Our survey crews map quarries, farms and power lines from small clearings, and carry two aircraft to do it.
We need one product instead: an unmanned fixed-wing survey aircraft that takes off and lands vertically.

1. Volume: 300 a year.
2. Endurance: 2.5 hours without payload, with take-off and landing included.
3. Payload: 1.2 kg. The usual load is our 260 g mapping camera, 64 mm wide, 60 deep and 40 high. Its lens is 46 mm across and stands 16 mm out of the base. A 1/4-20 thread sits in the middle of the back, 20 mm above the base. The camera must look straight down in cruise, behind a dust barrier.
4. Take-off mass: 8 kg at most with full payload, which is our permit's limit.
5. Hover reserve: lift of at least 1.4 times the weight at the planned landing charge.
6. Strength: 3.5 g in gusts at 8 kg.
7. Size: span up to 2.5 m. It must pack into a van shelf space of 1.4 x 0.5 x 0.5 m, by one person without tools.
8. Sites: grass and gravel, up to 40 °C. A normal landing must damage nothing.
9. Power: our field chargers serve six-cell lithium packs, 22.2 V nominal. Crews change batteries on site without tools.
10. Handling: no motor may start by accident while people load or carry the aircraft.
11. Cost: below 5,000 euros to build, with tooling written off over three years.
12. The maker: a small aircraft firm with its own assembly and electronics benches. Its suppliers cast, machine, print, mould, press, cut and bend metals and plastics, lay up composites, make rubber parts and populate circuit boards.

---

## What 8 kg asks for

Take-off weight is 8 × 9.81 = 78.5 N, or 19.6 N on each of four rotors in hover. At 3.5 g each wing carries 137 N. With 1.2 kg of payload, the aircraft ready to fly may weigh 6.8 kg.

## Hovering briefly, flying for hours

| Layout | For | Against |
|---|---|---|
| Plain multirotor | simplest | about 27 minutes from 25 Ah |
| Wing with tilting rotors | no idle motors in cruise | tilt bearings and actuators in the hover load path |
| Wing, four fixed lift rotors, one cruise propeller | each drive does one job, no tilt joints | idle rotors add mass and drag |

Four 15-inch rotors sweep 0.456 m². Ideal hover power is 78.5^1.5 / √(2 × 1.225 × 0.456) = 658 W. At an assumed overall efficiency of 0.53 that is 1,240 W, or 56 A. I take the third layout and hover only for minutes.

The wing spans 2,220 mm and has 0.57 m². At 18 m/s it needs a lift coefficient of 0.69. It has no rigging angle to the fuselage, so the aircraft cruises about 6.5° nose-up.

At 6.8 kg and an assumed glide ratio of 11.5, drag is 5.8 N. At 16 m/s and 0.6 drive efficiency this takes 155 W, or 7 A, plus 0.5 A for avionics. With two minutes of hover at 45 A, 2.5 hours use 20 Ah. Four 5 Ah cells in parallel would be empty, so the pack is 6S5P, 25 Ah.

## Keeping the balance when the load changes

The 2.36 kg battery has one fixed place in the nose. The payload sits 118 mm behind the wing's leading edge, near the estimated centre of gravity at 100. So 1.2 kg shifts the balance by only 18 × 1.2 / 8 = 2.7 mm.

## Rotors that must fit a half-metre shelf

The rotor axes lie 797 mm apart along each boom. Fixed booms would not fit the shelf. Removable booms would need another pair of high-current connectors. I fold the arms outboard under the wing instead, and their wires stay connected.

The pivots are canted 12°, so a front arm drops 81 mm at its motor as it folds. A knurled nut clamps the joint, and a sprung plunger catches the open arm.

Full thrust is 39 N, 390 mm from the front pivot: 15.2 N·m. The 8 mm tang is 27 wide, less a 5 mm hole, and sees 65 MPa. The 15/13 mm carbon arm sees 39 × 349 / 144 = 94 MPa at its socket.

Each boom beam also carries a short side leg, 417 mm out. The three belly pads alone support only about 40 mm to each side at the centre of gravity, so a gust could tip the aircraft onto a wing. That point lies 92 mm behind the front pad and the legs 157 mm, so they widen the support to 417 × 92 / 157 = 244 mm. Their soles hang 6 mm above the pads', about level with the folded front motor mounts. With half the take-off weight pushing sideways at its sole, a leg sees 39 × 78 / 308 = 10 MPa, against about 45 MPa for sintered PA12. The pair weighs 0.04 kg and, at an assumed drag coefficient of 0.5, adds 0.13 N of drag.

## Wings that come off but carry 3.5 g

Each wing slides on two carbon cross tubes. A thumb screw inside the payload bay draws it home, and a connector mates blind as it closes. If the 16/13 mm front tube carries all the lift, acting 570 mm out, the moment at the side frame is 137 × 0.505 = 69 N·m. Over 227 mm³ that is 305 MPa. The tube's bending strength is not specified yet; its supplier has to state it before release.

Two laminate side frames hang on these tubes and carry the battery tray, so the pack does not hang on foam.

The tail halves and fin plug in on 6 mm carbon rods and are held by press latches.

## A propeller larger than its ground clearance

The nose propeller has a 165 mm radius, but its axis is 88 mm above ground. Legs long enough to clear it would add mass and drag. A Hall switch lets the controller park the blades near level before landing. The blades also fold back onto the nose for packing.

## Holding the camera still and plumb

The camera is tilted 6.5° against the cruise attitude and looks through a replaceable acrylic window. Its plate stands on four dampers of 3.7 N/mm. With 1.2 kg plus the plate it rides at about 17 Hz, far below the rotors' 98 Hz in hover.

## Drives and control surfaces

Hinge loads are taken at 25 m/s (383 Pa) with a moment coefficient of 0.3, or 0.38 for the rudder's larger swing.

| Axis | Needs | Has |
|---|---|---|
| Lift rotor | 19.6 N in hover, 27.5 N with the 1.4 reserve | 39 N at 40 A; about 32 N at landing charge, to be tested |
| Nose propeller | 8 kg at 18 m/s: 8 × 9.81 / 11.5 × 18 / 0.6 = 205 W, or 0.33 N·m at 6,000 rpm | 0.55 N·m rated, 0.9 peak |
| Aileron, ±20° | 383 × 0.345 × 0.07² × 0.3 = 0.19 N·m | 0.33 rated, 0.74 peak |
| Elevator, ±20° | 0.09 N·m | 0.27 rated, 0.60 peak |
| Rudder, ±25° | 0.06 N·m | 0.27 rated, 0.60 peak |

All five motors drive directly, on two ball bearings each. The servos have geared outputs and threaded pushrods.

## Materials under the cost limit

Hand-laid composite skins would be lighter, but each takes hours of work. The cost aim decides for moulded foam with carbon tubes. Solid wings would hold 9.7 litres of foam, or 1.45 kg at 0.15 g/cm³, so they are cells with 5 mm skins, closed by bonded panels.

| Pieces | Material | Process and what it asks |
|---|---|---|
| Shells, hatches, wings, panels, tail and control surfaces | foam | moulded; hollows open one way, with draft |
| Hatch rims, landing pads, rod strips | foam | laser cut; flat outlines |
| Root ribs, motor mounts | PA6-GF30 | injection moulded; even walls, about 1° draft |
| Servo and wiring trays | ABS | injection moulded |
| Tail ribs and sockets, horns, caps, hard points, side legs, nose ring, window frame, sensor tray, terminal guards | PA12 | laser-sintered; undercuts allowed, powder must get out |
| Side frames, firewall | phenolic laminate | laser cut; tenon slots in the frames |
| Battery tray and stops, shelves, mounting plates | plywood | laser cut |
| Covers, window ring, horn plates; window | ABS; acrylic | laser cut |
| Camera plate and bracket, mount covers, propeller washers | aluminium 5052-H32 | laser cut; bracket bent |
| Fold forks, arm roots | aluminium 7075-T6 | milled |
| Yoke, spinner | aluminium 6061-T6 | milled; turned and milled |
| Fold pins | stainless steel 420 | turned, hardened, ground |
| Circuit boards | FR4 | reflow soldered |

Motor mounts, at 1,200 a year, repay a mould. The tail fittings, at 300 of each, are sintered to save nine tools.

## Bought parts and wiring

Motors, controllers, propellers, servos, hatch latches, carbon tubes, autopilot, radios and air-data parts are bought.

With every drive at its peak the pack gives 4 × 40 + 45 + 2 = 207 A, against its 250 A protection. Each wing's 80 A crosses two 100 A pins. A board in each wing feeds two lift controllers and the aileron servo. The arm wires have slack for folding. Tail servo leads cross on sprung contacts.

## Building and reaching the inside

The waxed cross tubes are the bonding jig. Frames, battery tray and power shelf are glued on them. The right shell slides over, shelves and firewall go in, and the left shell closes it. Root ribs and tail sockets follow, then nose drive and electronics. Wings and tail are built separately. Propellers go on last.

Hatches open to battery, payload and satellite receivers. The window and the lift motors' controllers are reached from outside.

## Check against the brief

One change asked for below is not yet in the model: it still has the 0.15 g/cm³ foam.

- **Volume:** to be confirmed with the suppliers; the processes suit 300 a year.
- **Endurance, 2.5 h:** to be tested. It holds on paper at 6.8 kg; at the estimated 7.5 kg it takes about 23.5 of 25 Ah, 0.4 of them for the drag of the side legs, which leaves little reserve.
- **Payload 1.2 kg within 8 kg: missed.** The aircraft is estimated at 7.5 kg ready to fly, so full payload makes 8.7 kg. Only 0.5 kg fits the permit. The foam weighs about 1.7 kg, and a lighter grade is the first remedy. To save the whole 0.7 kg, and 0.04 kg for the side legs, it must, before release, come down to 0.15 × 0.96 / 1.7 = 0.085 g/cm³. Take-off weight, balance and the strength of wings, shells and tail have to be tested in that grade.
- **Camera:** fits, tilted for cruise behind its window: the 46 mm lens passes a 50 mm hole, and the top ends about 14 mm below the front cross tube; aim to be tested. The cross tubes leave 69 mm between them, so longer loads go in with the tubes drawn out.
- **Hover reserve, 1.4:** to be tested; estimated at 1.65 for 8 kg and 1.52 for 8.7 kg, both at 20.5 V. A 2.5-hour flight leaves only about 1.5 Ah, and at 19.5 V the reserve for 8 kg is 4 × 29.9 / 78.5 = 1.52. Thinner air at 40 °C lowers it further, so the landing charge has to be set from tests in that heat.
- **3.5 g:** to be tested. The front tube's 305 MPa still lacks a strength to compare it with, and foam and glued joints are unproven.
- **Span:** met, 2,220 of 2,500 mm.
- **Packing:** met on paper, about 1.22 x 0.43 x 0.42 m with the arms folded, the cross tubes drawn out and the tail beside the narrow rear of the fuselage. The fuselage is 157 mm high, and each wing 135 mm with its folded arms and side leg, so the stack is 157 + 2 × 135 = 427 mm. No tools are needed.
- **Landing sites:** to be tested. Blade parking depends on one sensor. If it fails, a blade can point 165 − 88 = 77 mm below ground level, so a sensor check before take-off and a way to land without it have to be worked out. The side legs widen the support from about 40 to 244 mm to each side; they and their glued joints have to be tried in gusts and on soft ground.
- **40 °C:** cooling through nose and belly is to be tested.
- **Battery:** met; 22.2 V, held by straps under a latched hatch.
- **Accidental start:** met for carrying with the battery unplugged, which is the only full isolation. For loading with it plugged in, a safety switch blocks all outputs until it is pressed; to be tested against a chance press. Its button lies between the battery and payload hatches, where a hand could press it by chance if it stood 2.6 mm proud. So it is sunk 2.4 mm below the lid's surface, in a well 18 mm wide that admits a fingertip, and the autopilot is set to answer only to a press held for one second.
- **Cost:** not costed; quotes for every piece, with the tooling spread over 3 × 300 = 900 aircraft, have to be summed against the 5,000 euros. Moulded foam, sintered small fittings and laser-cut flat parts serve it.

design.py (build123d, millimetres) builds the pieces and their assembly, and ends with product, the parts list, where each made piece names the folder of its shop programs. Its other words: bodies: what moves as one, the first standing still; joins: how the copies of a body hold; joints: a tree, each at 0 in the pose drawn; stops: copies that meet at the end of a range; loops: pins that close a linkage; cables: drawn only; order: each copy with the way it comes from, and how far; show: about six seconds of the product at work; yearly: how many are made in a year; spec: the ratings, loads, sizes and flows of such a product; drives: what moves each axis; tools: tool points with their payload; balances: it walks, flies, swims or balances. Part 1 of 5:

FILE: design.py
import math
from bisect import bisect
from collections import namedtuple
from functools import cache
from itertools import accumulate, pairwise

from build123d import *


# A 4+1 VTOL survey drone. x runs to the left wing tip, y aft from the wing's leading edge, z up.
# Sizes of paired pieces are those of the left side. Pairs of numbers are limits: (from, to).
ADD, CUT, KEEP = Mode.ADD, Mode.SUBTRACT, Mode.INTERSECT
FAR = 200  # how far an open pocket runs out of its piece
SEAM = 0.5  # round hatches and lids
DRAFT, BORE_DRAFT = 1, 0.6  # degrees, on injection-moulded pieces
FOAM_DRAFT = 1.5  # degrees, on the webs and hollows of foam mouldings
SHUT_OFF = 5  # degrees, where a core that stands out of its piece meets the cavity
SINTER_GAP = 0.2  # on the size of what is bonded into a sintered piece

# Fuselage. Rows: y, half width, belly, crown, height of the widest line, fullness of the back
HULL = [(-250, 28, 68, 108, 88, 2.1), (-244, 37, 65, 111, 89, 2.2), (-232, 47, 60, 115, 91, 2.3), (-200, 64, 51, 121, 95, 2.5),
        (-150, 82, 41, 129, 99, 2.8), (-80, 94, 34, 134, 101, 3.0), (0, 97, 30, 137, 102, 3.1), (100, 97, 28, 139, 102, 3.2),
        (200, 97, 27, 140, 102, 3.2), (300, 97, 27, 141, 103, 3.2), (400, 95, 32, 143, 106, 3.2), (500, 89, 47, 145, 113, 3.1),
        (600, 77, 69, 147, 122, 3.0), (700, 61, 94, 149, 132, 3.0), (780, 59, 111, 150, 136, 3.2), (850, 59, 123, 148, 138, 3.4),
        (914, 58, 135, 143, 139, 3.4)]
BELLY = 2.3  # fullness of the underside
WALLS = [(-228, 5.5), (-190, 5), (640, 5), (720, 6), (805, 6)]  # y and thickness of the foam wall, over the length of the room inside
BAY_X, LONGERON_Z, BRIDGE_Z = 55, 119, 124  # inner face and underside of the longerons, underside of the bridge
BULKHEADS = [((374, 379), 43, (70, 127)), ((570, 575), 41, (90, 127)), ((732, 762), 16, (115, 125))]  # y, half width and height of the opening
STIFFENER_AT, STIFFENER_Y, STIFFENER_D = (38, 124), (366, 746), 5
DOWELS, DOWEL_D, DOWEL_L = [(-178, 53), (385, 134), (870, 136)], 4, 24  # y and z of the dowels that line the two shells up
OUTLET_X, OUTLET_Y = 14, (410, 450)  # cooling air leaves through the belly
VENT_Y, VENT_D, VENT_RIM, VENT_L = 596, 9, 14, 6

Hatch = namedtuple("Hatch", "y half seat latch")  # half: half width at each end; latch: the end that carries it, 0 or 1
BATTERY_HATCH, BATTERY_SEAM = Hatch((-198, -10), (100, 100), 115, 1), (104, 113)  # its sides reach down to a seam that rises aft
PAYLOAD_HATCH = Hatch((78, 350), (64, 64), 130, 0)
REAR_HATCH = Hatch((405, 555), (56, 40), 134, 0)
POWER_LID = Hatch((0, 68), (56, 56), 131, None)
NOTCH_W, NOTCH_UNDER, NOTCH_DEPTH = 18, 6, 4  # finger notch in the left shell, which reaches under the lid's edge
HATCHES = (BATTERY_HATCH, PAYLOAD_HATCH, REAR_HATCH)
LEDGE, RIM_T = 7, 1  # seat of a hatch and its black strip
TONGUE_X, TONGUE_IN, TONGUE_OUT, TONGUE_T = 20, 14, 7, 4
LATCH_X, LATCH_L, LATCH_T, KEEPER_L, LATCH_STROKE = 7, 24, 5.5, 5, 5
MAGNET_D, MAGNET_T, MAGNET_Y = 6, 2, (6.5, 61.5)
SWITCH_Y, SWITCH_D, SWITCH_CAP = 23, 10, 15
SWITCH_SINK, SWITCH_WELL, SWITCH_PAD = 5, 18, (22, 3)  # depth and width of the well that guards the button, and the pad that backs it under the lid

# What the fuselage carries
PLY = 3
BATTERY_X, BATTERY_Y, BATTERY_Z, BATTERY_R = 54, (-161, -11), (55, 120), 11  # thirty 21700 cells, 5 wide, 3 high and 2 long, and their protection
BATTERY_PLAY, TRAY_HALF, TRAY_END = 0.3, (32, 43), 7.5  # the tray's half width in front and behind, and how far it runs past the pack
END_STOP, TENON_X, TENON_W = [(34, 55), (50, 61), (65, 75), (65, 88)], (-15, 15), 14  # half outline of the former at each end of the pack, and its tenons in the tray
END_TENON_Z, END_NOTCH_D = (81, 88), 44  # its tenons in the side frames, and the notch that lets the nose motor and the cooling air through
STRAP_Y, STRAP_W, STRAP_T = (-102, -44), 20, 1.2
MAIN_PLUG, MAIN_SECTION, MAIN_L = (-76, -64, 96), (15, 32), (20, 26)  # QS8 pair on flying leads, a finger's width from the pack; length of plug and socket
NOSE_ESC_X, NOSE_ESC_Y, NOSE_ESC_Z = 30, (-189, -165), (60, 70)
PCB = 1.6
POWER_AT, POWER_SIZE, POWER_HOLES, STANDOFF_H = (0, 34, 100), (88, 56), (80, 40), 8
POWER_OPENING, SHELF_TENON_Y = (92, 47), (-15, 15)  # under the lid; the shelf's tenons in the side frames
GUARD_X, GUARD_H, GUARD_WALL, GUARD_LANE, TIE_X = (23.8, 58), 12, 1.6, 8.4, 55  # terminal guard: each plus lead has a lane of its own
TIE_W, TIE_T = 2.5, 1  # cable tie
CARRIER_AT, CARRIER_SIZE, CARRIER_HOLES, CARRIER_SHELF = (0, 290, 87), (92, 92), (84, 84), (128, 96)
DAMPER_D, DAMPER_H, DAMPER_THREAD = 14, 12, 4  # hollow silicone barrels
BOARD_DAMPER, PAYLOAD_DAMPER = (9, 0.8), (10, 1.6)  # diameter of the ends, and wall. The autopilot rides at 33 Hz, the camera at 34 and 1.2 kg at 17; the rotors turn at 90 to 137
CUBE_Y, CUBE_SIDE, CUBE_H, CUBE_HOLES = -22, 38, 22, 30
CUBE_SOCKET_Y, CUBE_SOCKET = 6, (26, 9, 5)  # room for its 80-pin Hirose DF17, off centre, so that it fits one way only
RADIO_AT, RADIO_SIZE, RECEIVER_AT, RECEIVER_SIZE = (-17, 31), (36, 24, 9), (19, 31), (28, 20, 9)
AERIAL_AT, AERIAL_SIZE = (-62, 305), (10, 100, 1)  # under the right longeron
CAMERA_AT, CAMERA_SIZE, CAMERA_HOLES, CAMERA_BASE = (0, 118, 52), (64, 60, 40), (66, 98), (82, 112)
CAMERA_TILT, CAMERA_R = 6.5, 3  # the aircraft cruises so many degrees nose-up, and the camera then looks straight down; radius of its edges
CRADLE_SIZE, CRADLE_SLOTS, CRADLE_SLOT_L = (122, 110), [(34, 3.4), (44.5, 6.8), (55, 3.4)], 76  # x and width of the slots for M3 and 1/4-20, with 60 of height over them
LENS_D, LENS_L, CRADLE_T, TRIPOD_Z, TRIPOD_CLEAR = 46, 16, 1.5, 20, 6.8
BRACKET_SIZE, BRACKET_R, BRACKET_HOLES, CLINCH_HOLE = (40, 16, 38), 1.5, [(-14, 10), (14, 10)], 4.2  # width, foot and ear, from its heel
WINDOW_D, WINDOW_Z, WINDOW_OPEN, WINDOW_FRAME, WINDOW_PCD = 64, (27, 29), 56, (80, 1.6), 72  # the frame: outside and wall
ANTENNA_AT, ANTENNA_PLATE, PUCK_Y, PUCK_D, PUCK_H, COMPASS_Y, COMPASS_SIDE = (0, 480, 110), (108, 130), -28, 50, 15, 32, 34
# The side frames carry battery and power shelf from the cross tubes, and stand on the landing pads' beams. Points are y and z; a truss lists its nodes in zigzag
FRAME_X, FRAME_T, FRAME_BAR, FRAME_LIP = END_STOP[-1][0], 2, 7, 4  # inner face, thickness, width of a bar, height of the foam rebate that it stands in
FRAME_FOOT = [(-169, 78), (-140, 67), (-90, 58), (-40, 54), (228, 54)]
FRAME_TOP = [(228, 62), (183, 131, 7), (166, 131, 7), (163, 116, 2), (110, 116, 4), (102, 132.5, 10), (82, 132.5, 10), (70, 101, 6), (-11, 101), (-90, 93), (-169, 93, 3)]
FRAME_TRUSSES = [[(-134, 89), (-110, 66), (-80, 90), (-48, 58), (-13, 96), (-13, 58)], [(-5, 88), (-5, 58), (26, 88), (50, 58), (74, 88)], [(50, 58), (92, 110), (134, 58), (175, 110), (216, 58)]]
PAD_W, PAD_H, PAD_TOP, PAD_SOLE, PADS = 20, 42, 60, 36, [(0, 8), (55, 200), (-55, 200)]  # landing pads

# Nose drive, on an axis along y
NOSE_Z, NOSE_TURN = 88, 5
RING_SIZE, RING_SPIGOT, RING_WALL, RING_Y = (52, 38), (46, 32), 2, (-256, -243)
FIREWALL_Y, FIREWALL_PLAN = (-235, -232), [(20, -22.5, 25), (44, 0, 14), (20, 22.5, 25)]  # half outline
AIR_WINDOW, AIR_DUCT = [(11.5, -4, 3), (21, -14, 3), (32, -5, 3), (32, 5, 3), (21, 14, 3), (11.5, 4, 3)], ((68, 41), (68, 44))  # the duct ahead of and behind the firewall
NOSE_MOTOR_D, NOSE_MOTOR_L, NOSE_SHAFT_D, NOSE_SHAFT_L = 42, 42, 5, 25.5
MOTOR_PCD, VENT_PCD = 25, 31  # four M3 on a 25 mm circle, on all motors, and the vents between them
GUARD_R, GUARD_DROP, GUARD_TUBE = 33, 30, (10, 9, (-216, -194))  # tube that leads the wires past the bell: from the axis, degrees below level, its sizes
COLLET_D, COLLET_Z, COLLET_RING, STUD_D, STUD_Z = (10, 8), (-19, -8, -1.5), (15, 15), 6, (6, 19)  # collet adapter for a 5 mm shaft, with an M6 stud
INDEX_R, INDEX_MAGNET, INDEX_SENSOR, INDEX_BOSS = 13, (4, 2), (4, 3, 1.5), (7, 5.4)  # a magnet in the yoke faces the sensor when the blades lie level
YOKE_Y, YOKE_D, YOKE_T, YOKE_EAR, YOKE_SLOT, YOKE_ROOF, YOKE_HOLE = -261, 33, 10, (25, 12), 6.1, 1.5, 6.1
BLADE_PIN_X, BLADE_PIN_Z, BLADE_PIN_D, BLADE_HOLE, BLADE_LUG, BLADE_FOLD = 20, 4.4, 3, 3.1, 4, 53
SPINNER = [(16, 0), (9, 16), (1.5, 29)]  # radius, length
SPINNER_THREAD, SPINNER_HOLE, TOMMY_Z, TOMMY_D = 12, 15, 20, 3
TOMMY_SPOT_D, TOMMY_SPOT_Y = 4, 5.6  # a spot face at each end of the cross hole, and its floor from the axis
# Blade rows: radius, chord, thickness, pitch angle, sweep, rake. 13 x 8 folding and 15 x 5 fixed
NOSE_BLADE = [(26, 7, 5, 55, 0, 0), (36, 11, 4.2, 45, 0, 2), (55, 17, 3.2, 36, -2, 6), (80, 17, 2.4, 30, -4, 7), (112, 13, 1.8, 25, -4, 6), (142, 9, 1.4, 22, -2, 4),
              (165, 4, 1, 20, 1, 2)]
LIFT_BLADE = [(4, 14, 5, 0, 0, 0), (20, 14, 5, 6, 0, 0), (40, 21, 3.8, 16, 0, 0), (65, 29, 3.2, 17, 1, 0), (95, 28, 2.7, 13, 1, 0), (130, 23, 2.2, 10, 0, 0),
              (160, 18, 1.7, 8, -1, 0), (181, 12, 1.3, 7, -2, 0), (190.5, 4, 1, 7, -4, 0)]

# Flying surfaces. Rows: station along the span, leading edge, trailing edge, height of the chord
WING = [(124, 4, 287, 117), (423, 2, 283, 118), (700, 2, 275, 119), (790, 6, 270, 120), (860, 15, 265, 122), (930, 33, 262, 125),
        (990, 64, 261, 128), (1040, 107, 261, 130), (1075, 148, 260, 132), (1098, 190, 260, 133), (1110, 222, 259, 133)]
STAB = [(77, 706, 908, 0), (200, 710, 909, 0), (300, 715, 911, 0), (330, 723, 911, 0), (344, 736, 910, 0), (352, 756, 907, 0), (356, 788, 901, 0)]
FIN = [(158, 700, 905, 0), (240, 719, 919, 0), (286, 735, 927, 0), (314, 767, 932, 0), (331, 790, 934, 0), (338, 808, 922, 0)]
WING_FOIL, TAIL_FOIL = (0.1, 0.015), (0.085, 0)  # thickness and camber as shares of the chord
EDGE_T = 3  # blunt trailing edges
STAB_Z = 139
DIMPLES, DIMPLE_D, DIMPLE_DEPTH = [(405, 213), (448, 213)], 9, 1  # in the upper skin, on both sides of the boom

# Wing root and spars
FUSELAGE_RIB_X, WING_RIB_X, RIB_WALL, RIB_RIM = (99, 111), (111, 124), 2, 1.6
RIB_FILLET, RIB_CORNER = RIB_RIM / 2, 1  # radii inside a rib: between its walls and its floor, and between two walls
SPAR_Z, FRONT_Y, REAR_Y = 121.5, 92, 175
FRONT_TUBE, REAR_TUBE = (16, 13, 420), (12, 10, 423)  # cross tubes: outside, bore, half length
TUBE_PLAY, END_ROOM = 0.2, 3  # round a cross tube in its sleeve, and beyond each of its ends
FRONT_SLEEVE, REAR_SLEEVE, OUTER_SPAR = (18, (113, 474)), (14, (113, REAR_TUBE[2] + END_ROOM)), (16.1, (FRONT_TUBE[2] + END_ROOM, 760))  # outside, x
PLUG_Y, PLUG_FLANGE, PLUG_BODY, PLUG_HOLES, PLUG_RECESS = 128, (39, 12.5), (27, 10.5), 33.3, 4  # D-sub 7W2
PLUG_ROOM_X, PLUG_ROOM = 72, (PLUG_BODY[0] + 2, 13)  # floor and size of the shell's pocket behind it
FLANGE_T, PLUG_SHELL, PLUG_LEAD = 0.8, (24.8, 8), (0.8, 0.4)  # inside of the plug's shell; lead-in of plug and socket
PLUG_FLOAT, FLOAT_BUSH = 0.6, (3.2, 0.9, 5.4, 0.4)  # the socket floats each way on two bushes: their diameter and length, and those of their heads
LOCK_Y, LOCK_TUBE, LOCK_L = 157, (8, 6, (53, 109)), 70  # thumb screw that draws the wing home, and the spacer tube that it bears on
FOAM_PLAY = 2  # the shells stand clear of the cross tubes, which line up the frames and ribs while these are bonded
INSERT_D, INSERT_DEPTH = 5, 7  # seat of its heat-set M4 insert, which the screw draws against the shoulder
FEED_DUCT, SERVO_DUCT, DUCT_Z = (118, 152), (122, 143), 126
BAY_AT, BAY_SIZE, BAY_POSTS, BAY_DEPTH = (369, 135, 109.5), (66, 56), (60, 50), 17.5  # wiring pocket beside the boom
WING_BOARD_SIZE, WING_BOARD_HOLES, WING_BOARD_Z = (60, 44), (53, 37), 12.5
WING_BOARD_CLEAR = 2.7  # the tapping screws pass the board without cutting into it
CLIP_X, CLIP_Y, CLIP_SIZE, CLIP_FOOT = 391.3, 30, (10.2, 3.4, 7.6), 20  # the wires of each arm are tied to a clip where they leave the pocket
PITOT_X, PITOT_Y, PITOT_Z, PITOT_D = 917, (-4, 58), 124, 4
PITOT_SOCKET, PITOT_THREAD, PITOT_SPIGOT = (6, (36, 68)), 6, 4  # the probe screws into a bonded socket, M4 x 0.5
AIR_BAY_AT, AIR_BAY_LEAN, AIR_BAY_SIZE, AIR_BAY_POSTS, AIR_BAY_DEPTH = (103.5, 116.8), (1, 3), (32, 76), (26, 70), 14.2  # y and z of the covered pocket behind it, right wing only
SENSOR_Y, SENSOR_SIZE, SENSOR_LEAD_Y = 12, (28, 16, 8), 112  # airspeed sensor in that pocket, and the groove for its lead
STATIC_AT, BARB_D, BARB_L, BARB_PITCH = 16, 2, 6, 3.4  # the static holes, from the tip; the static barb lies above the other

# Tail roots. socket, rib: the two black ribs; rod: its y and its span; paddle: height of the latch's press face
Tail = namedtuple("Tail", "rows socket rib rod_y rod paddle")
STAB_ROOT = Tail(STAB, (62, 69), (69, 77), 740, (4, 290), 8.5)
FIN_ROOT = Tail(FIN, (148, 153), (153, 158), 753, (115, 280), 12)
ROD_D, ROD_PLAY, ROD_SLEEVE, FIN_BOSS = 6, 0.1, 8, 11
FIN_SLEEVE = (FIN_ROOT.rod[0] - 1, FIN_ROOT.socket[1])
FIN_FLAT_X = 13  # half width of the flat that the fin's socket stands on
PEG_Y, PEG_D, PEG_L = 868, 4, 4.5  # holds the incidence
TAIL_PLUG_Y, TAIL_PLUG = 785, (5, 11, 4.5)
TAIL_PIN_D, TAIL_PIN_PITCH, TAIL_PAD_SINK = 1.2, 3, 0.5  # sprung pins on flat pads, free to slide 0.7 each way; they touch only when the peg is 3 deep
PADDLE_Y, PADDLE_W, PADDLE_T, PADDLE_ROOT, THUMB_TAB_T = (812, 858), 12, 3, 7, 1.6  # the paddle lets go at about 5 N
CATCH_Y, CATCH_Z, BARB, CATCH_LEG = (815.5, 822.5), (0.5, 3), 1.2, (0.6, 3.6)  # tongue and the leg that it hooks behind
CATCH_PLAY = 0.5  # the barb passes the leg by this much when the ribs meet
LEG_FOOT, LEG_TRAVEL = CATCH_Z[0] - BARB - 1.5, BARB + 0.9  # the leg's lower end, and how far it can be pressed down
LEG_TILT = 0.7  # its rear end, nearer the paddle's root, goes down so much less

# The wings are hollow: cells in the underside, closed by bonded panels. Rows: the ribs along the span, and the webs as shares of the chord
SKIN_T, WEB_T, CELL_Z = 5, 5, (110, 140)  # a web is that thick at its lower edge
CELLS = [((132, 256, 379), (0.05, 0.315)), ((132, 231, 330), (0.315, 0.61)), ((132, 256, 379), (0.61, 0.8)), ((436, 477), (0.39, 0.71)),
         ((477, 601), (0.05, 0.325, 0.52, 0.71)), ((601, 681, 762), (0.05, 0.325)), ((659, 762), (0.325, 0.52, 0.71)),
         ((762, 898), (0.05, 0.28, 0.5, 0.71)), ((936, 1025), (0.1, 0.4, 0.71))]
Panel = namedtuple("Panel", "outline air_data")
INNER_PANEL = Panel(((123, 15), (382, 13), (382, 230), (123, 234)), False)
OUTER_PANEL = Panel(((474, 13), (762, 14), (898, 32), (936, 53), (1028, 108), (1028, 215), (936, 195), (762, 195), (538, 202), (433, 204), (433, 108), (474, 108)), False)
PITOT_PANEL = OUTER_PANEL._replace(air_data=True)
SPARS = [(x, FRONT_Y, SPAR_Z, d) for d, x in (FRONT_SLEEVE, OUTER_SPAR)] + [(REAR_SLEEVE[1], REAR_Y, SPAR_Z, REAR_SLEEVE[0])]  # x, y, z and diameter of each

# Control surfaces. a, b: ends of the hinge line; hand: 1 if the servo lies inboard of the horn; swing: degrees each way
# horn: its place along the hinge; hole: y and z of its eye; servo_z, slope: how the servo lies in the skin; hinges: their places
Control = namedtuple("Control", "a b hand swing horn hole servo_z slope hinges notch")
AILERON = Control((542, 209, 123), (887, 202, 126.5), 1, 20, 106, (4, -21), -7.8, 2.6, (79, 270), 7)
ELEVATOR = Control((77, 850, 0), (297, 850, 0), -1, 20, 11, (3, -17), -2.7, 1, (45, 189), 4.2)
RUDDER = Control((162, 847, 0), (280, 866, 0), -1, 25, 4, (3, -17), -2.6, 1, (30, 98), 4.2)
HINGE_GAP, END_GAP, ELEVATOR_CAP, RUDDER_CAP = 0.6, 1, 89, 167
HINGE_W, HINGE_T, HINGE_L, KNUCKLE_D = 5, 3, 17, 7
CAP_TONGUE = (12, (12, 30), (-3, 1))  # length, y and z of the tongue that keys a root cap into the foam
HORN_T, HORN_BASE, HORN_SEAT, HORN_SCREWS, HORN_TOP = 2, (8, 35), -9, (21, 30), 1.8
SERVO_SIZE, SHAFT_Y, SERVO_EAR, ARM_X, ARM_L = (30, 30, 10), 8, 19, 3.5, 13
TRAY_X, TRAY_Y, TRAY_POSTS, TRAY_Z, COVER_T = (-37, 11), 25, (42, 44), (-5.2, 6.2), 1
LINK_L, CLEVIS_L, CLEVIS_W, LINK_D, LINK_HEAD, PUSHROD_L = 57, 17, 6, 2, (3.2, 0.6), 36
PILOT, PILOT_L, TAPPING_CLEAR, POST_D, M3_CLEAR = 1.7, 6, 2.4, 5, 3.4  # holes for 2.2 tapping screws and for M3

# Booms
BOOM_X, BOOM_Z, ROTOR_Y, ARM_D, ARM_BORE = 421, 105.5, (-310, 487), 15, 13
PROP_TURN = (-10, 5, -10, 1)  # front left, front right, rear left, rear right
CANT, ARM_RISE, PIVOT_Y, FOLD = 12, 12, (80, 250), 90  # the beam is canted, so that a folding arm drops clear of the wing
BEAM, BEAM_WALL = 20, 1
FORK_L, FORK_SLOT, FORK_SLOT_END, FORK_SLOT_R, SPIGOT, SPIGOT_L, BEAM_SCREWS = 30, 8.1, 26.5, 3.25, 17.9, 22, (35, 47)
SPIGOT_LEAD, HOLE_LEAD, BOND_GAP, PLUNGER_D, PLUNGER_THREAD, PLUNGER_REACH = 1, 0.3, 0.1, 6, 5.9, 10.5
PIVOT_D, LOCK_PIN_Y, LOCK_PIN_D, LOCK_STROKE, STOP_AT, STOP_D = 5, 17, 4, 5, (7, 15), 3
LOCK_HOLE, STOP_HOLE = 4.1, 2.98  # an open arm is clamped against the pressed-in stop; the plunger drops in with play, as a safety catch
SPIGOT_BORE = 15
TANG_T, TANG_L, TANG_EAR = 8, 22.5, (-10.5, 3.5)  # thickness, reach past the pivot, and y of the two ears
TANG_TAIL, TANG_HALF = (v - STOP_D / 2 for v in STOP_AT)  # the tail meets the stop when open, and an ear when folded
SOCKET_Y, SOCKET_D, SOCKET_KEEL, SOCKET_FLOOR, WIRE_BORE = (-41, -11), 19, 11, -15, 12
PIN_HEAD, PIN_LAND, PIN_TAIL, PIN_GROOVE = (8, 1.5), (5.02, 5), 4, (3.2, 0.65)  # the land is pressed into the upper cheek; the tail takes a DIN 6799 3.2 clip
FOLD_WASHER, FOLD_NUT, FOLD_PITCH = (10, 5.3, 0.5), (10, 6.5, 20, 11.5), 0.8  # DIN 137 and DIN 466, M5: they draw the cheeks onto the tang, and half a turn frees it
POINT_X, POINT_WALL, POINT_TOP, LEAD_HOLE = (409, 429), 1.6, 128, (135, 118)  # hard point
POINT_POCKETS = [((107, 128), 115, 3), ((131, 163), 107, 2), ((187, 217), 113.5, 2)]  # y, floor and side walls
SIDE_LEG_AT, SIDE_LEG_FOOT, SIDE_LEG_PAD = (417, 165, 6), (20, 40, 3), (16, 54, 3)  # middle of the sole, which hangs just above the ground; sizes of the foot and of the pad under the beam
SIDE_LEG_PLAN = [(0, -16, 1.5), (5, -7, 10), (5, 7, 10), (0, 16, 1.5), (-5, 7, 10), (-5, -7, 10)]  # slender along the flow
FOLD_ROOM = [([(411, -3), (451, -3), (468, 50), (468, 104), (386, 104), (386, 62), (411, 40)], 116),
             ([(386, 156), (413, 156), (413, 225), (445, 236), (445, 276), (404, 276), (386, 230)], 115.5)]  # outline, height
MOUNT_PLAN = [(13.5, -35, 8), (13.5, 22, 20), (15, 39, 10), (7, 52)]  # half outline about the motor's axis: x, y, corner radius
MOUNT_Z, MOUNT_SOCKET, MOUNT_FLOOR, MOUNT_DISH, DECK_T = (-9, 4.5), (19.5, (42, 70)), 44, (45, 6.5), 3
MOUNT_WAIST, CLAMP_AT, CLAMP_W, CLAMP_HOLE, CLAMP_NUT, CLAMP_CHEEK = 3, (63, 12.2), 7, 2.8, (5, 2.5, 2.75), 2  # the mount is widest at its waist
MOUNT_TIP, MOUNT_WALL = (-26, -1), 1.6  # y where the underside starts to rise to the tip, and its height there
HOOD_X, HOOD_Y, HOOD_TOP, HOOD_RIBS, TIP_RIBS, MOUNT_RIB = 9, (23.3, 42.5), 10.8, (25, 31, 37), (-26, -31), (1.6, 0.7)  # width and height of a rib
MOUNT_BAY, MOUNT_SCREWS = [(11.9, -24.4, 2), (11.9, 40.5, 2)], [(0, -22.6), (10, 38), (-10, 38)]  # half outline of the bay
MOUNT_KEY = (3, 5)  # width and length of the key that enters a notch in the arm's end
ESC_SIZE, ESC_Y, ESC_TAIL, CAPACITOR = (22, 28, 5.5), (12, 40), (14, 5), (8, 12, 29.6)  # width and length of its narrow end; diameter, length and y of its capacitor
MOTOR_PLUG, MOTOR_PLUG_NOSE, MOTOR_PLUG_Z, PHASE_PITCH = (20, 12, 8), 7, -4.9, 6  # Amass MR60
LEAD_Y, LEAD_PITCH, LEAD_SLOT, DECK_SLOT = -VENT_PCD / 2, 4.4, (13.5, 6), (15, 7.4)  # the leads drop from the windings through a slot in the base and one in the deck
PLUG_WAY = (9, 5)  # width and far end of the slot along the deck, which the plug passes turned sideways
LIFT_MOTOR_D, LIFT_MOTOR_H, LIFT_FOOT_D, LIFT_RING, LIFT_SHAFT_D = 45, 24, 41, (15, 21), 4
CAP_SCREW_PCD, CAP_SCREW = 35, (3.4, 0.8)  # the two screw heads on top of the bell
PROP_HUB, PROP_HOLES, PROP_WASHER = (19, 5.2), 12, (21, 11, 1.2)  # two M3 screws 12 apart round a 4 mm pilot

# Wires, and the terminals and sockets on the boards, in each board's own x and y
BATTERY_WIRE, FEED_WIRE, NOSE_WIRE, ARM_WIRE = 6.5, 5.5, 4.5, 3.5  # 8, 10, 12 and 14 AWG silicone
LOOM, SERVO_WIRE, SIGNAL_WIRE, PITOT_HOSE = 2.6, 2, 1.6, 3
LUG_H, SOCKET_H, POWER_PITCH = 6, 4.2, 13.7  # top of a screw terminal and of a JST GH socket; power pins of the root plug
POWER_PORTS = {"BAT+": (-14.5, -20), "BAT-": (-33, -6.8), "R-": (-33, 6.8), "R+": (-14.5, 20), "L+": (14.5, 20), "L-": (33, 6.8),
               "NOSE+": (17.5, -20), "NOSE-": (33, -6.8), "AUTOPILOT": (0, 23)}  # every lead leaves straight along x, over no other terminal
LEAD_H = 9  # axis of a lead over the power board
CARRIER_PORTS = {"POWER": (-40, -28), "RIGHT WING": (-40, -14), "SAFETY": (-39.4, -2), "RADIO": (-40, 11), "CAMERA": (40, -28), "LEFT WING": (40, -14),
                 "NOSE": (40, -2), "RECEIVER": (40, 11), "RTK": (-28, 14), "COMPASS": (-12.4, 14), "RIGHT TAIL": (2, 14), "FIN": (12, 14), "LEFT TAIL": (22, 14)}
WING_PORTS = {"FEED+": (-17, -13), "FEED-": (-17, 13), "ROOT": (-26.5, 0), "A+": (7.6, -16.5), "A-": (18, -12.2), "A": (-2, -18.5),
              "B+": (7.6, 16.5), "B-": (18, 12.2), "B": (-2, 18.5), "SERVO": (26.5, 5), "AIRSPEED": (26.5, -4.5)}


# ---------------------------------------------------------------- Features

def about(middle, size):
    return middle - size / 2, middle + size / 2


def grown(limits, by):
    return limits[0] - by, limits[1] + by


def grid(width, length, at=(0, 0)):
    return [(at[0] + i * width / 2, at[1] + j * length / 2) for j in (-1, 1) for i in (-1, 1)]


def ring_of(count, diameter, first=0):
    return [(diameter / 2 * math.cos(a), diameter / 2 * math.sin(a)) for a in (math.radians(first + 360 * k / count) for k in range(count))]


def both_sides(half):
    return [*half, *((-x, *rest) for x, *rest in reversed(half))]


def across(axis, limits):
    """The sketch plane of a feature along that axis. Its points are (y, z), (x, z) or (x, y)."""
    return {"x": Plane.YZ.offset(limits[0]), "y": Plane.XZ.offset(-limits[1]), "z": Plane.XY.offset(limits[0])}[axis]


def prism(axis, limits, corners, mode=ADD, at=Location(), draft=0):
    """Extrudes an outline; a corner's third number is its radius. With draft it narrows towards the second limit, or along y towards the first."""
    with BuildSketch() as outline:
        Polygon(*[c[:2] for c in corners], align=None)
        for x, y, radius in (c for c in corners if len(c) > 2 and c[2]):
            fillet(outline.vertices().sort_by_distance((x, y, 0))[0], radius)
    plane = Plane(at * across(axis, limits).location)
    extrude(plane.from_local_coords(outline.sketch), limits[1] - limits[0], dir=plane.z_dir, taper=draft, mode=mode)


def block(x, y, z, r=0, along="z", mode=ADD, at=Location(), draft=0):
    """A box whose edges along one axis are rounded."""
    limits, u, v = {"x": (x, y, z), "y": (y, x, z), "z": (z, x, y)}[along]
    prism(along, limits, rectangle(u, v, r), mode, at, draft)


def drafted(axis, ends, corners, mode=ADD, at=Location(), sized=1):
    """A web or hollow of a foam moulding, along x or z. It widens towards its first end, and has the outline at the end that is sized."""
    length = ends[1] - ends[0]
    with BuildPart(mode=Mode.PRIVATE) as body:
        prism("z", sorted((0, length)), corners)
        draft(body.faces().filter_by(Plane.XY, reverse=True), Plane((0, 0, sized * length), z_dir=(0, 0, length)), FOAM_DRAFT)
    add(at * across(axis, ends).location * body.part, mode=mode)


def rectangle(u, v, r=0):
    return [(u[0], v[0], r), (u[1], v[0], r), (u[1], v[1], r), (u[0], v[1], r)]


def round_boss(axis, limits, d, *centres, mode=ADD, at=Location()):
    with BuildSketch() as circles:
        with Locations(*(centres or [(0, 0)])):
            Circle(d / 2)
    plane = Plane(at * across(axis, limits).location)
    extrude(plane.from_local_coords(circles.sketch), limits[1] - limits[0], dir=plane.z_dir, mode=mode)


def post(axis, ends, d, *centres, draft=DRAFT, mode=ADD):
    """A round boss or core pin along x or z, of diameter d at its second end and wider at its first."""
    length, plane = abs(ends[1] - ends[0]), across(axis, ends)
    for centre in centres:
        root = Plane(plane.from_local_coords((*centre, 0)), z_dir=plane.z_dir * math.copysign(1, ends[1] - ends[0]))
        add(Solid.make_cone(d / 2 + length * math.tan(math.radians(draft)), d / 2, length, root), mode=mode)


def bore(axis, limits, d, *centres, lead=(0, 0), at=Location()):
    """Holes, with a lead-in chamfer at the lower and at the upper limit."""
    round_boss(axis, limits, d, *centres, mode=CUT, at=at)
    for end, size, inward in zip(limits, lead, (1, -1)):
        for centre in (centres or [(0, 0)]) if size else []:
            plane = across(axis, (end, end))
            mouth = Plane(plane.from_local_coords((*centre, 0)), z_dir=plane.z_dir * (-inward if axis == "y" else inward))
            add(Solid.make_cone(d / 2 + size, d / 2, size, Plane(at * mouth.location)), mode=CUT)


def turned(profile, mode=ADD):
    """Revolves an outline of (radius, z) about z."""
    with BuildSketch(Plane.XZ) as half:
        Polygon(*profile, align=None)
    revolve(half.sketch, Axis.Z, mode=mode)


def mirrored(part):
    with BuildPart() as other:
        add(part)
        mirror(about=Plane.YZ, mode=Mode.REPLACE)
    return other.part


def reflect(place, own="x"):
    """The place across x = 0 for a piece that is symmetric across its own x, y or z."""
    plane, flip = Plane(place), lambda v: Vector(-v.X, v.Y, v.Z)
    return Location(Plane(flip(plane.origin), flip(plane.x_dir) * (-1 if own == "x" else 1), flip(plane.z_dir) * (-1 if own == "z" else 1)))


def pair(place, own="x"):
    return [place, reflect(place, own)]


# ---------------------------------------------------------------- Lofted skins

def blend(rows, at):
    """The row at a station, on curves that pass through the given rows and never overshoot them."""
    steps = [b[0] - a[0] for a, b in zip(rows, rows[1:])]
    rates = [[(v - u) / h for u, v in zip(a, b)] for a, b, h in zip(rows, rows[1:], steps)]
    slopes = [rates[0], *([2 * p * q / (p + q) if p * q > 0 else 0 for p, q in zip(a, b)] for a, b in zip(rates, rates[1:])), rates[-1]]
    k = min(max(bisect([r[0] for r in rows], at) - 1, 0), len(steps) - 1)
    h, t = steps[k], (at - rows[k][0]) / steps[k]
    return [(1 + 2 * t) * (1 - t) ** 2 * a + t * (1 - t) ** 2 * h * p + t * t * (3 - 2 * t) * b + t * t * (t - 1) * h * q
            for a, b, p, q in zip(rows[k], rows[k + 1], slopes[k], slopes[k + 1])]


def stations(rows, count):
    """Rows at even steps along the outline."""
    run = [0, *accumulate(math.hypot(b[0] - a[0], 1.5 * max(abs(v - u) for u, v in zip(a[1:4], b[1:4]))) for a, b in zip(rows, rows[1:]))]
    table = [(s, *r) for s, r in zip(run, rows)]
    return [blend(table, run[-1] * i / (count - 1))[1:] for i in range(count)]


def crown_z(y):
    return blend(HULL, y)[3]


def hull_section(y, half, low, high, mid, fullness, whole=False):
    """The left half of a section of the fuselage, or the whole of it."""
    turns = [k * math.pi / 200 for k in range(201)]
    power = lambda t: 2 / (fullness if t < math.pi / 2 else BELLY)
    fine = [Vector(half * abs(math.sin(t)) ** power(t), y, mid + ((high if t < math.pi / 2 else low) - mid) * abs(math.cos(t)) ** power(t)) for t in turns]
    run = [0, *accumulate((b - a).length for a, b in zip(fine, fine[1:]))]
    spots = [(bisect(run, s := run[-1] * k / 12) - 1, s) for k in range(1, 12)]
    points = [Vector(0, y, high), *(fine[i] + (fine[i + 1] - fine[i]) * ((s - run[i]) / (run[i + 1] - run[i])) for i, s in spots), Vector(0, y, low)]
    if whole:
        points = [*(Vector(-p.X, y, p.Z) for p in points[-2:0:-1]), *points[:-1]]
        skin = Edge.make_spline(points, parameters=list(range(len(points))))
    else:
        ways = [Vector(1, 0, -0.02) * (run[-1] / 12), Vector(-1, 0, -0.02) * (run[-1] / 12)]
        skin = Edge.make_spline(points, ways, parameters=list(range(len(points))), scale=False)
    return Wire([skin, Edge.make_line(points[-1], points[0])])


@cache
def hull(whole=False):
    return Solid.make_loft([hull_section(*row, whole) for row in stations(HULL, 40)])


@cache
def hull_room():
    sections = []
    for k in range(20):
        y, wall = blend(WALLS, WALLS[0][0] + (WALLS[-1][0] - WALLS[0][0]) * (0.45 * k / 19 + 0.55 * (k / 19) ** 2))
        _, half, low, high, mid, fullness = blend(HULL, y)
        taper = math.hypot(1, blend(HULL, y + 1)[1] - half)
        sections.append(hull_section(y, half - wall * taper, low + wall, high - wall, mid, fullness, True))
    return Solid.make_loft(sections)


def foil_z(row, shape, y):
    """Lower and upper skin of an aerofoil of the four-digit family at y."""
    (_, nose, tail, z), (thickness, camber) = row, shape
    chord, s = tail - nose, max(y - nose, 0) / (tail - nose)
    half = 5 * thickness * chord * (0.2969 * s ** 0.5 - 0.126 * s - 0.3516 * s ** 2 + 0.2843 * s ** 3 - 0.1036 * s ** 4) + EDGE_T / 2 * s
    line = z + camber * chord * ((0.8 * s - s * s) / 0.16 if s < 0.4 else (0.2 + 0.8 * s - s * s) / 0.36)
    return line - half, line + half


def foil(x, row, shape, inset=0):
    ys = [row[1] + (row[2] - row[1]) * (0.3 * (1 - math.cos(math.pi * k / 10)) + 0.4 * (k / 10) ** 2) for k in range(11)]
    points = [Vector(x, y, foil_z(row, shape, y)[1]) for y in ys[::-1]] + [Vector(x, y, foil_z(row, shape, y)[0]) for y in ys[1:]]
    if inset:
        loop = [points[-1], *points, points[0]]
        points = [p + Vector(1, 0, 0).cross((p - a).normalized() + (b - p).normalized()).normalized() * inset for a, p, b in zip(loop, points, loop[2:])]
    return Wire([Edge.make_spline(points, parameters=list(range(len(points)))), Edge.make_line(points[-1], points[0])])


def foil_slice(x, row, shape):
    """Extrudes a root section along the span."""
    extrude(Face(foil(x[0], row, shape)), x[1] - x[0], dir=(1, 0, 0))


def foil_cell(x, row, shape, y, mode=CUT, draft=0):
    """The hollow of a rib between two places on the chord."""
    ys = [y[0] + (y[1] - y[0]) * k / 4 for k in range(5)]
    prism("x", x, [(v, foil_z(row, shape, v)[0] + RIB_RIM) for v in ys] + [(v, foil_z(row, shape, v)[1] - RIB_RIM) for v in ys[::-1]], mode, draft=draft)


SECTIONS = {"wing": (stations(WING, 28), WING_FOIL), "stab": (stations(STAB, 18), TAIL_FOIL), "fin": (stations(FIN, 16), TAIL_FOIL)}


@cache
def skin(name):
    rows, shape = SECTIONS[name]
    return Solid.make_loft([foil(row[0], row, shape) for row in rows])


@cache
def lining(upper):
    """All that lies below the inner face of the wing's lower or upper skin."""
    (rows, shape), sections = SECTIONS["wing"], []
    root, nose, tail, level = rows[0]
    for x, *row in [(2 * root - rows[1][0], nose, tail, level), *rows]:
        height = lambda y: foil_z((x, *row), shape, y)[upper]
        ys = [row[0] + (row[1] - row[0]) * (0.02 + 0.93 * (k / 8) ** 1.6) for k in range(9)]
        line = [Vector(x, y, height(y) + (-SKIN_T if upper else SKIN_T) * math.hypot(1, height(y + 1) - height(y))) for y in ys]
        front, rear, low = nose - 20, tail + 20, level - 50
        sides = Wire.make_polygon([line[-1], (x, rear, line[-1].Z), (x, rear, low), (x, front, low), (x, front, line[0].Z), line[0]], close=False)
        sections.append(Wire([Edge.make_spline(line, parameters=list(range(9))), *sides.edges()]))
    return Solid.make_loft(sections)


def blade(rows, hand):
    """A twisted blade along x that pulls towards +z; hand 1 turns anticlockwise."""
    sections = []
    for k in range(15):
        radius, chord, thickness, pitch, sweep, rake = blend(rows, rows[0][0] + (rows[-1][0] - rows[0][0]) * math.sin(math.pi / 2 * (0.6 * k / 14 + 0.4 * (k / 14) ** 2)))
        along = Vector(0, hand * math.cos(math.radians(pitch)), math.sin(math.radians(pitch)))
        up = Vector(0, -hand * along.Z, hand * along.Y)
        outline = [(-0.5, 0.06), (-0.2, 0.36), (0.15, 0.5), (0.42, 0.3), (0.5, 0), (0.42, -0.3), (0.15, -0.5), (-0.2, -0.36), (-0.5, -0.06)]
        points = [Vector(radius, 0, rake) + along * (u * chord + sweep) + up * (v * thickness) for u, v in outline]
        sections.append(Wire([Edge.make_spline(points, parameters=list(range(9))), Edge.make_line(points[-1], points[0])]))
    return Solid.make_loft(sections)


# ---------------------------------------------------------------- Foam mouldings

Moulding = namedtuple("Moulding", "outer under over")  # the plain body, the hollows that the core forms, and those that the cavity forms


def moulded(form):
    with BuildPart() as piece:
        add(form.outer)
        for room in filter(None, (form.under, form.over)):
            add(room, mode=CUT)
    return piece.part


def hatch_plan(hatch, by):
    (front, rear), (wide, narrow) = grown(hatch.y, by), hatch.half
    return both_sides([(wide + by, front, 3), (narrow + by, rear, 3)])


def hatch_outline(hatch, seam=0, rim=0):
    """The room over a hatch's seat."""
    if hatch is BATTERY_HATCH:
        front, rear = grown(hatch.y, seam)
        prism("x", about(0, 2 * FAR), [(front, BATTERY_SEAM[0]), (rear, BATTERY_SEAM[1]), (rear, FAR), (front, FAR)])
    else:
        prism("z", (hatch.seat - rim, FAR), hatch_plan(hatch, seam))


def latch_place(hatch):
    """On the crown at the hatch's edge, with y towards the keeper."""
    y = hatch.y[hatch.latch]
    return Pos(0, y, crown_z(y)) * Rot(0, 0, 0 if hatch.latch else 180)


def tongue_place(hatch):
    """Under the other edge, with y pointing away from the hatch."""
    return Pos(0, hatch.y[1 - hatch.latch], hatch.seat) * Rot(0, 0, 180 if hatch.latch else 0)


BATTERY_TRAY_Y, END_STOPS_Y = grown(BATTERY_Y, TRAY_END), grown(BATTERY_Y, BATTERY_PLAY + PLY / 2)
TRAY_PLAN = both_sides([(TRAY_HALF[0], BATTERY_TRAY_Y[0], 6), (TRAY_HALF[1], STRAP_Y[0] - STRAP_W, 6), (TRAY_HALF[1], BATTERY_TRAY_Y[1], 6)])
GUARD_AT = (GUARD_R * math.cos(math.radians(GUARD_DROP)), NOSE_Z - GUARD_R * math.sin(math.radians(GUARD_DROP)))
BATTERY_TRAY_Z = BATTERY_Z[0] - PLY
POWER_SHELF_Z = POWER_AT[2] - STANDOFF_H - PLY
CARRIER_SHELF_Z = CARRIER_AT[2] - DAMPER_H - PLY
CAMERA_BASE_Z = CAMERA_AT[2] - DAMPER_H - PLY
FRAME_PLAN, FRAME_OUT = FRAME_FOOT + FRAME_TOP, FRAME_X + FRAME_T

@cache
def shell_form():
    """The left half of the fuselage, drawn from its mould along x."""
    out, up, down = lambda x: (x, FAR), lambda z: (z, FAR), lambda z: (0, z)
    within = lambda x: (-x, x)
    stab_row = (*STAB[0][:3], STAB_Z)
    with BuildPart() as outer:
        add(hull())
        foil_slice((45, FUSELAGE_RIB_X[0]), WING[0], WING_FOIL)  # wing root fairing
        foil_slice((30, STAB_ROOT.socket[0]), stab_row, TAIL_FOIL)  # stabiliser root fairing

    def web(x, y, z):
        """It stands in from the wall as far as x."""
        drafted("x", (FUSELAGE_RIB_X[0], x), rectangle(y, z))

    seam, ledge = -1, MAIN_PLUG[2] - MAIN_SECTION[1] / 2  # the main plug lies on the ledge
    shelves = ((CARRIER_AT[1], CARRIER_SHELF, CARRIER_SHELF_Z), (ANTENNA_AT[1], ANTENNA_PLATE, ANTENNA_AT[2]))
    with BuildPart() as webs:  # foam that stands inside the wall
        web(BAY_X, (BATTERY_HATCH.y[1], BULKHEADS[0][0][0]), up(LONGERON_Z))
        web(seam, (BATTERY_HATCH.y[1], PAYLOAD_HATCH.y[0]), up(BRIDGE_Z + 1))
        web(seam, about(PAYLOAD_HATCH.y[1], 2 * LEDGE), up(BRIDGE_Z))
        web(seam, (PAYLOAD_HATCH.y[1], BULKHEADS[1][0][0]), up(BRIDGE_Z + 4))
        rail = [(y, z + FRAME_LIP) for y, z in FRAME_FOOT[1:]]
        drafted("x", (FUSELAGE_RIB_X[0], FRAME_X - 1), [(rail[0][0], 0), (rail[-1][0], 0), *rail[::-1]])
        web(36, BATTERY_Y, down(BATTERY_TRAY_Z))
        web(seam, grown(NOSE_ESC_Y, -2), down(NOSE_ESC_Z[0]))
        web(GUARD_AT[0] - 1, GUARD_TUBE[2], down(GUARD_AT[1] + GUARD_TUBE[0] / 2 + 5))
        web(FRAME_OUT, about(MAIN_PLUG[1], 2 * MAIN_L[0]), (ledge - 5, ledge))
        web(seam, about(CAMERA_AT[1], CAMERA_BASE[1]), down(CAMERA_BASE_Z))
        web(seam, about(PADS[0][1], PAD_TOP + 12), down(BATTERY_TRAY_Z))
        web(PADS[1][0] - PAD_W / 2 - 5, about(PADS[1][1], PAD_TOP + 12), down(PAD_H + 5))
        for y, (width, length), z in shelves:
            for end in (-1, 1):
                web(width / 2 - 9, about(y + end * (length / 2 - 10), 20), (z - 6, z))
        for y, _, _ in BULKHEADS:
            web(seam, y, down(FAR))

    with BuildPart() as openings:
        for hatch, rim in ((BATTERY_HATCH, 0), (PAYLOAD_HATCH, RIM_T), (REAR_HATCH, RIM_T), (POWER_LID, 0)):
            hatch_outline(hatch, SEAM, rim)
        block(within(BAY_X), (PAYLOAD_HATCH.y[0], PAYLOAD_HATCH.y[1] - LEDGE), up(LONGERON_Z - 5))
        prism("z", up(BRIDGE_Z - 3), hatch_plan(REAR_HATCH, -LEDGE))
        block(about(0, POWER_OPENING[0]), about(POWER_AT[1], POWER_OPENING[1]), up(LONGERON_Z - 2), 3)
        round_boss("z", up(POWER_LID.seat - MAGNET_T), MAGNET_D + 0.1, *[(0, y) for y in MAGNET_Y])
        for hatch in HATCHES:
            block(within(LATCH_X), (0, SEAM + KEEPER_L), (-LATCH_T, 10), at=latch_place(hatch))
            block(within(TONGUE_X + 0.5), (-TONGUE_IN - 2, TONGUE_OUT + 3), (-TONGUE_T - 7, 0.1), at=tongue_place(hatch))
        round_boss("z", up(crown_z(VENT_Y) - 2 * VENT_L), VENT_D, (0, VENT_Y))
        block(within(OUTLET_X), OUTLET_Y, down(60), 6)

    with BuildPart() as seats:
        add(openings.part)
        for ends in (((RING_Y[0], RING_SPIGOT), (RING_Y[1], RING_SPIGOT)), ((RING_Y[1], RING_SPIGOT), (FIREWALL_Y[0], AIR_DUCT[0])),
                     ((FIREWALL_Y[1], AIR_DUCT[1]), (WALLS[0][0] + 2, AIR_DUCT[1]))):
            add(Solid.make_loft([Wire.make_ellipse(width / 2, height / 2, Plane((0, y, NOSE_Z), (1, 0, 0), (0, -1, 0))) for y, (width, height) in ends], ruled=True))
        prism("y", FIREWALL_Y, both_sides(FIREWALL_PLAN), at=Pos(0, 0, NOSE_Z))
        block(within(GUARD_AT[0] + GUARD_TUBE[0] / 2), grown(GUARD_TUBE[2], 1), about(GUARD_AT[1], GUARD_TUBE[0]), GUARD_TUBE[0] / 2 - 0.1, "y")
        prism("z", (BATTERY_TRAY_Z, BATTERY_Z[0]), TRAY_PLAN)
        block(within(BATTERY_X + 1), grown(BATTERY_Y, 1), (BATTERY_Z[0] - 1, NOSE_Z), BATTERY_R + 1, "y")
        for y in STRAP_Y:
            block(within(BATTERY_X + 2), about(y, STRAP_W + 2), (BATTERY_TRAY_Z - 2, NOSE_Z), BATTERY_R + 2, "y")
        prism("x", within(FRAME_OUT), FRAME_PLAN)
        block(within(NOSE_ESC_X + 1), NOSE_ESC_Y, NOSE_ESC_Z)
        block(within(MAIN_SECTION[0] / 2 - MAIN_PLUG[0]), about(MAIN_PLUG[1], 2 * MAIN_L[0] + 2), (ledge, ledge + 2))
        for y, (width, length), z in shelves:
            block(about(0, width), about(y, length + 4), (z, z + PLY))
        round_boss("z", down(CAMERA_BASE_Z), WINDOW_FRAME[0], CAMERA_AT[:2])
        block(within(CAMERA_BASE[0] / 2), about(CAMERA_AT[1], CAMERA_BASE[1] + 6), (CAMERA_BASE_Z, CAMERA_BASE_Z + PLY))
        for _, y in grid(*CAMERA_HOLES, CAMERA_AT[:2])[::2]:
            block(within(CAMERA_HOLES[0] / 2 + 4), about(y, 7), (CAMERA_BASE_Z - 2, CAMERA_BASE_Z))
        block(within(PAD_W / 2), about(PADS[0][1], PAD_TOP), down(PAD_H))
        for y, half, z in BULKHEADS:
            block(within(half), grown(y, 2), z, 4, "y")
        block(within(STIFFENER_AT[0] + STIFFENER_D / 2), STIFFENER_Y, about(STIFFENER_AT[1], STIFFENER_D), STIFFENER_D / 2 - 0.1, "y")
        for y, d in ((FRONT_Y, FRONT_TUBE[0] + FOAM_PLAY), (REAR_Y, REAR_TUBE[0] + FOAM_PLAY), (LOCK_Y, LOCK_TUBE[0])):
            round_boss("x", (0, FAR), d, (y, SPAR_Z))
        round_boss("x", about(0, DOWEL_L + 1), DOWEL_D, *DOWELS)
        round_boss("x", (0, FAR), ROD_SLEEVE, (STAB_ROOT.rod_y, STAB_Z))
        block((0, FAR), about(TAIL_PLUG_Y, 10), about(STAB_Z, 7), 3, "x")
        round_boss("z", up(FIN_SLEEVE[0] - 1.5), FIN_BOSS, (0, FIN_ROOT.rod_y))
        block(within(3.5), about(TAIL_PLUG_Y, 10), up(STAB_Z), 3)
        block(within(FIN_FLAT_X), (FIN[0][1] - 2, PADDLE_Y[1] + 2), up(FIN_ROOT.socket[0]))
        block(within(5.5), (PADDLE_Y[0] - 1, CATCH_Y[1] + 5), up(FIN_ROOT.socket[0] - PADDLE_W - 1))

    with BuildPart() as under:
        add(hull_room())
        add(webs.part, mode=CUT)
        add(seats.part)

    with BuildPart() as over:
        block(out(PLUG_ROOM_X), about(PLUG_Y, PLUG_ROOM[0]), about(SPAR_Z, PLUG_ROOM[1]), 3, "x")
        block(out(PADS[1][0] - PAD_W / 2), about(PADS[1][1], PAD_TOP), down(PAD_H))
        paddle_x = out(STAB_ROOT.socket[0] - PADDLE_W - 0.6)
        block(paddle_x, grown(PADDLE_Y, 0.6), up(STAB_Z + 1))
        front, rear, floor = PADDLE_Y[0] - 0.6, CATCH_Y[1] + 4, STAB_Z + LEG_FOOT - LEG_TRAVEL
        prism("x", paddle_x, [(front, floor), (rear, floor + LEG_TILT), (rear, FAR), (front, FAR)])
    return Moulding(outer.part, under.part, over.part)


@cache
def plain_shell():
    return moulded(shell_form())


def finger_notch():
    with BuildPart() as notch:
        block((POWER_LID.half[0] - NOTCH_UNDER, FAR), about(sum(POWER_LID.y) / 2, NOTCH_W), (POWER_LID.seat - NOTCH_DEPTH, FAR), 3, "x")
    return notch.part


def make_left_shell():
    with BuildPart() as shell:
        add(plain_shell())
        add(finger_notch(), mode=CUT)
    return shell.part


@cache
def fin_paddle_room():
    with BuildPart() as room:
        block((-FIN_ROOT.paddle - 0.6, 1), grown(PADDLE_Y, 0.6), (FIN_ROOT.socket[0] - PADDLE_W - 0.6, FAR))
    return room.part


def make_right_shell():
    with BuildPart() as shell:
        add(mirrored(plain_shell()))
        add(fin_paddle_room(), mode=CUT)
    return shell.part


@cache
def hatch_form(hatch):
    lean = math.tan(math.radians(SHUT_OFF))
    with BuildPart() as outer:
        hatch_outline(hatch)
        add(hull(True), mode=KEEP)
        if hatch.latch is not None:
            block((-TONGUE_X, TONGUE_X), (-TONGUE_IN, TONGUE_OUT), (-TONGUE_T, 0), 3, at=tongue_place(hatch))
        else:  # backs the floor of the switch's well
            post("z", (hatch.seat + 1, hatch.seat - SWITCH_PAD[1]), SWITCH_PAD[0], (0, SWITCH_Y), draft=FOAM_DRAFT)
    with BuildPart() as under:
        if hatch is BATTERY_HATCH:
            low, top = BATTERY_SEAM[0] - 2, crown_z(hatch.y[1]) - WALLS[1][1] + 0.5
            front, rear = grown(hatch.y, (top - low) * lean)
            prism("x", (-FAR, FAR), [(front, low), (rear, low), (hatch.y[1], top), (hatch.y[0], top)])
        elif hatch is not POWER_LID:
            prism("z", (hatch.seat - TONGUE_T - 2, FAR), hatch_plan(hatch, -LEDGE))
        if hatch is not POWER_LID:  # hollow, with pads for the tongue and the latch
            add(hull_room(), mode=KEEP)
            block((-TONGUE_X, TONGUE_X), (-TONGUE_IN, TONGUE_OUT), (-TONGUE_T, 20), 3, mode=CUT, at=tongue_place(hatch))
            block(grown((-TONGUE_X, TONGUE_X), 1), grown((-TONGUE_IN, TONGUE_OUT), 1), (-TONGUE_T - 10, -TONGUE_T), 4, at=tongue_place(hatch), draft=SHUT_OFF)
            block((-LATCH_X - 5, LATCH_X + 5), (-LATCH_L - 5, 1), (-LATCH_T - 20 * (hatch is not BATTERY_HATCH) - 5, 5), mode=CUT, at=latch_place(hatch))
        if hatch is BATTERY_HATCH:  # relief over the pack's front corners
            block(about(0, 2 * BATTERY_X + 1), grown(BATTERY_Y, 0.5), (NOSE_Z, BATTERY_Z[1] + 0.5), BATTERY_R + 0.5, "y")
        if hatch is POWER_LID:
            round_boss("z", (hatch.seat - 2, hatch.seat + MAGNET_T), MAGNET_D + 0.1, *[(0, y) for y in MAGNET_Y])
    with BuildPart() as over:
        if hatch is POWER_LID:
            round_boss("z", (hatch.seat - SWITCH_PAD[1], FAR), SWITCH_D, (0, SWITCH_Y))
            round_boss("z", (crown_z(SWITCH_Y) - SWITCH_SINK, FAR), SWITCH_WELL, (0, SWITCH_Y))
        else:
            block((-LATCH_X, LATCH_X), (-LATCH_L, 1), (-LATCH_T, 10), at=latch_place(hatch))
    return Moulding(outer.part, under.part, over.part)


def make_battery_hatch():
    return moulded(hatch_form(BATTERY_HATCH))


def make_payload_hatch():
    return moulded(hatch_form(PAYLOAD_HATCH))


def make_rear_hatch():
    return moulded(hatch_form(REAR_HATCH))


def make_power_lid():
    return moulded(hatch_form(POWER_LID))


def hinge_frame(control):
    """x along the hinge line, y aft, z up."""
    along = (Vector(control.b) - Vector(control.a)).normalized()
    return Location(Plane(control.a, along, Vector(0, 0, 1) - along * along.Z))


def hinge_length(control):
    return math.dist(control.a, control.b)


def linkage(control):
    """In the hinge frame, at the horn: the places of the servo's tray and of the pushrod, which runs along y from the servo's arm to the horn."""
    lean = math.radians(control.slope)
    pin_z = control.servo_z + SHAFT_Y * math.sin(lean) - ARM_L * math.cos(lean)
    rise = math.asin((control.hole[1] - pin_z) / LINK_L)
    pin_y = control.hole[0] - LINK_L * math.cos(rise)
    tray = Pos(-ARM_X, pin_y - SHAFT_Y * math.cos(lean) - ARM_L * math.sin(lean), control.servo_z) * Rot(control.slope, 0, 0)
    return tray, Pos(0, pin_y, pin_z) * Rot(math.degrees(rise), 0, 0)


def at_horn(control, place=Location(), own="x"):
    return hinge_frame(control) * Pos(control.horn, 0, 0) * (place if control.hand > 0 else reflect(place, own))


def hinge_beds(control, way):
    """Channels from below for the hinges' arms, and notches for their knuckles, ahead of the hinge line (-1) or behind it (1)."""
    for x in control.hinges:
        block(about(x, HINGE_W), sorted((0, way * HINGE_L)), (-30, HINGE_T / 2), at=hinge_frame(control))
        block(about(x, HINGE_W + 1.4), sorted((0, way * control.notch)), (-30, 30), at=hinge_frame(control))


def pocket(x, y, top, r=0, at=Location()):
    """Open to the underside."""
    drafted("z", (top - 35, top), rectangle(x, y, r), at=at)


def servo_pocket(control):
    pocket(grown(TRAY_X, 0.1), about(0, 2 * TRAY_Y + 0.2), TRAY_Z[1], 3, at_horn(control, linkage(control)[0], "y"))


def channel(x, y, z, d):
    """The bed of a spar, open to the underside."""
    r, lean = d / 2, math.radians(FOAM_DRAFT)
    top, mouth = r * math.tan(math.pi / 4 - lean / 2), r / math.cos(lean) + 30 * math.tan(lean)
    prism("x", x, [(y - mouth, z - 30), (y + mouth, z - 30), (y + top, z + r, r - 0.01), (y - top, z + r, r - 0.01)])


def wiring_pocket():
    pocket(about(BAY_AT[0], BAY_SIZE[0] + 0.2), about(BAY_AT[1], BAY_SIZE[1] + 0.2), BAY_AT[2] + BAY_DEPTH, 3)


def air_bay(side):
    """On the inner face of its cover; side is -1 on the right wing."""
    return Pos(side * PITOT_X, *AIR_BAY_AT) * Rot(AIR_BAY_LEAN[0], -side * AIR_BAY_LEAN[1], 0)


def air_pocket(side):
    pocket(*(about(0, size + 0.2) for size in AIR_BAY_SIZE), AIR_BAY_DEPTH, 3, air_bay(side))


@cache
def hollows():
    """The cells of a wing, and the seats of the panels that close them."""
    def corner(x, share, side):
        _, nose, tail, _ = blend(WING, x)
        return x, nose + share * (tail - nose) + side * WEB_T / 2, 3

    with BuildPart() as seats:
        for panel in (INNER_PANEL, OUTER_PANEL):
            prism("z", (0, FAR), panel.outline)
        add(lining(False), mode=KEEP)
    with BuildPart() as cells:
        for ribs, webs in CELLS:
            for inner, outer in (grown(bay, -WEB_T / 2) for bay in pairwise(ribs)):
                for front, rear in pairwise(webs):
                    drafted("z", CELL_Z, [corner(inner, front, 1), corner(outer, front, 1), corner(outer, rear, -1), corner(inner, rear, -1)], sized=0)
        for x, y, _, d in SPARS:
            drafted("z", CELL_Z[::-1], rectangle(grown(x, WEB_T), about(y, d + 2 * WEB_T + 0.6)), CUT)
        drafted("z", (20, -20), rectangle(about(AILERON.hinges[1], HINGE_W + 2 * WEB_T), (-HINGE_L - WEB_T, 0)), CUT, hinge_frame(AILERON))  # foam round the outer hinge
        add(lining(True), mode=KEEP)
        add(seats.part)
    return cells.part
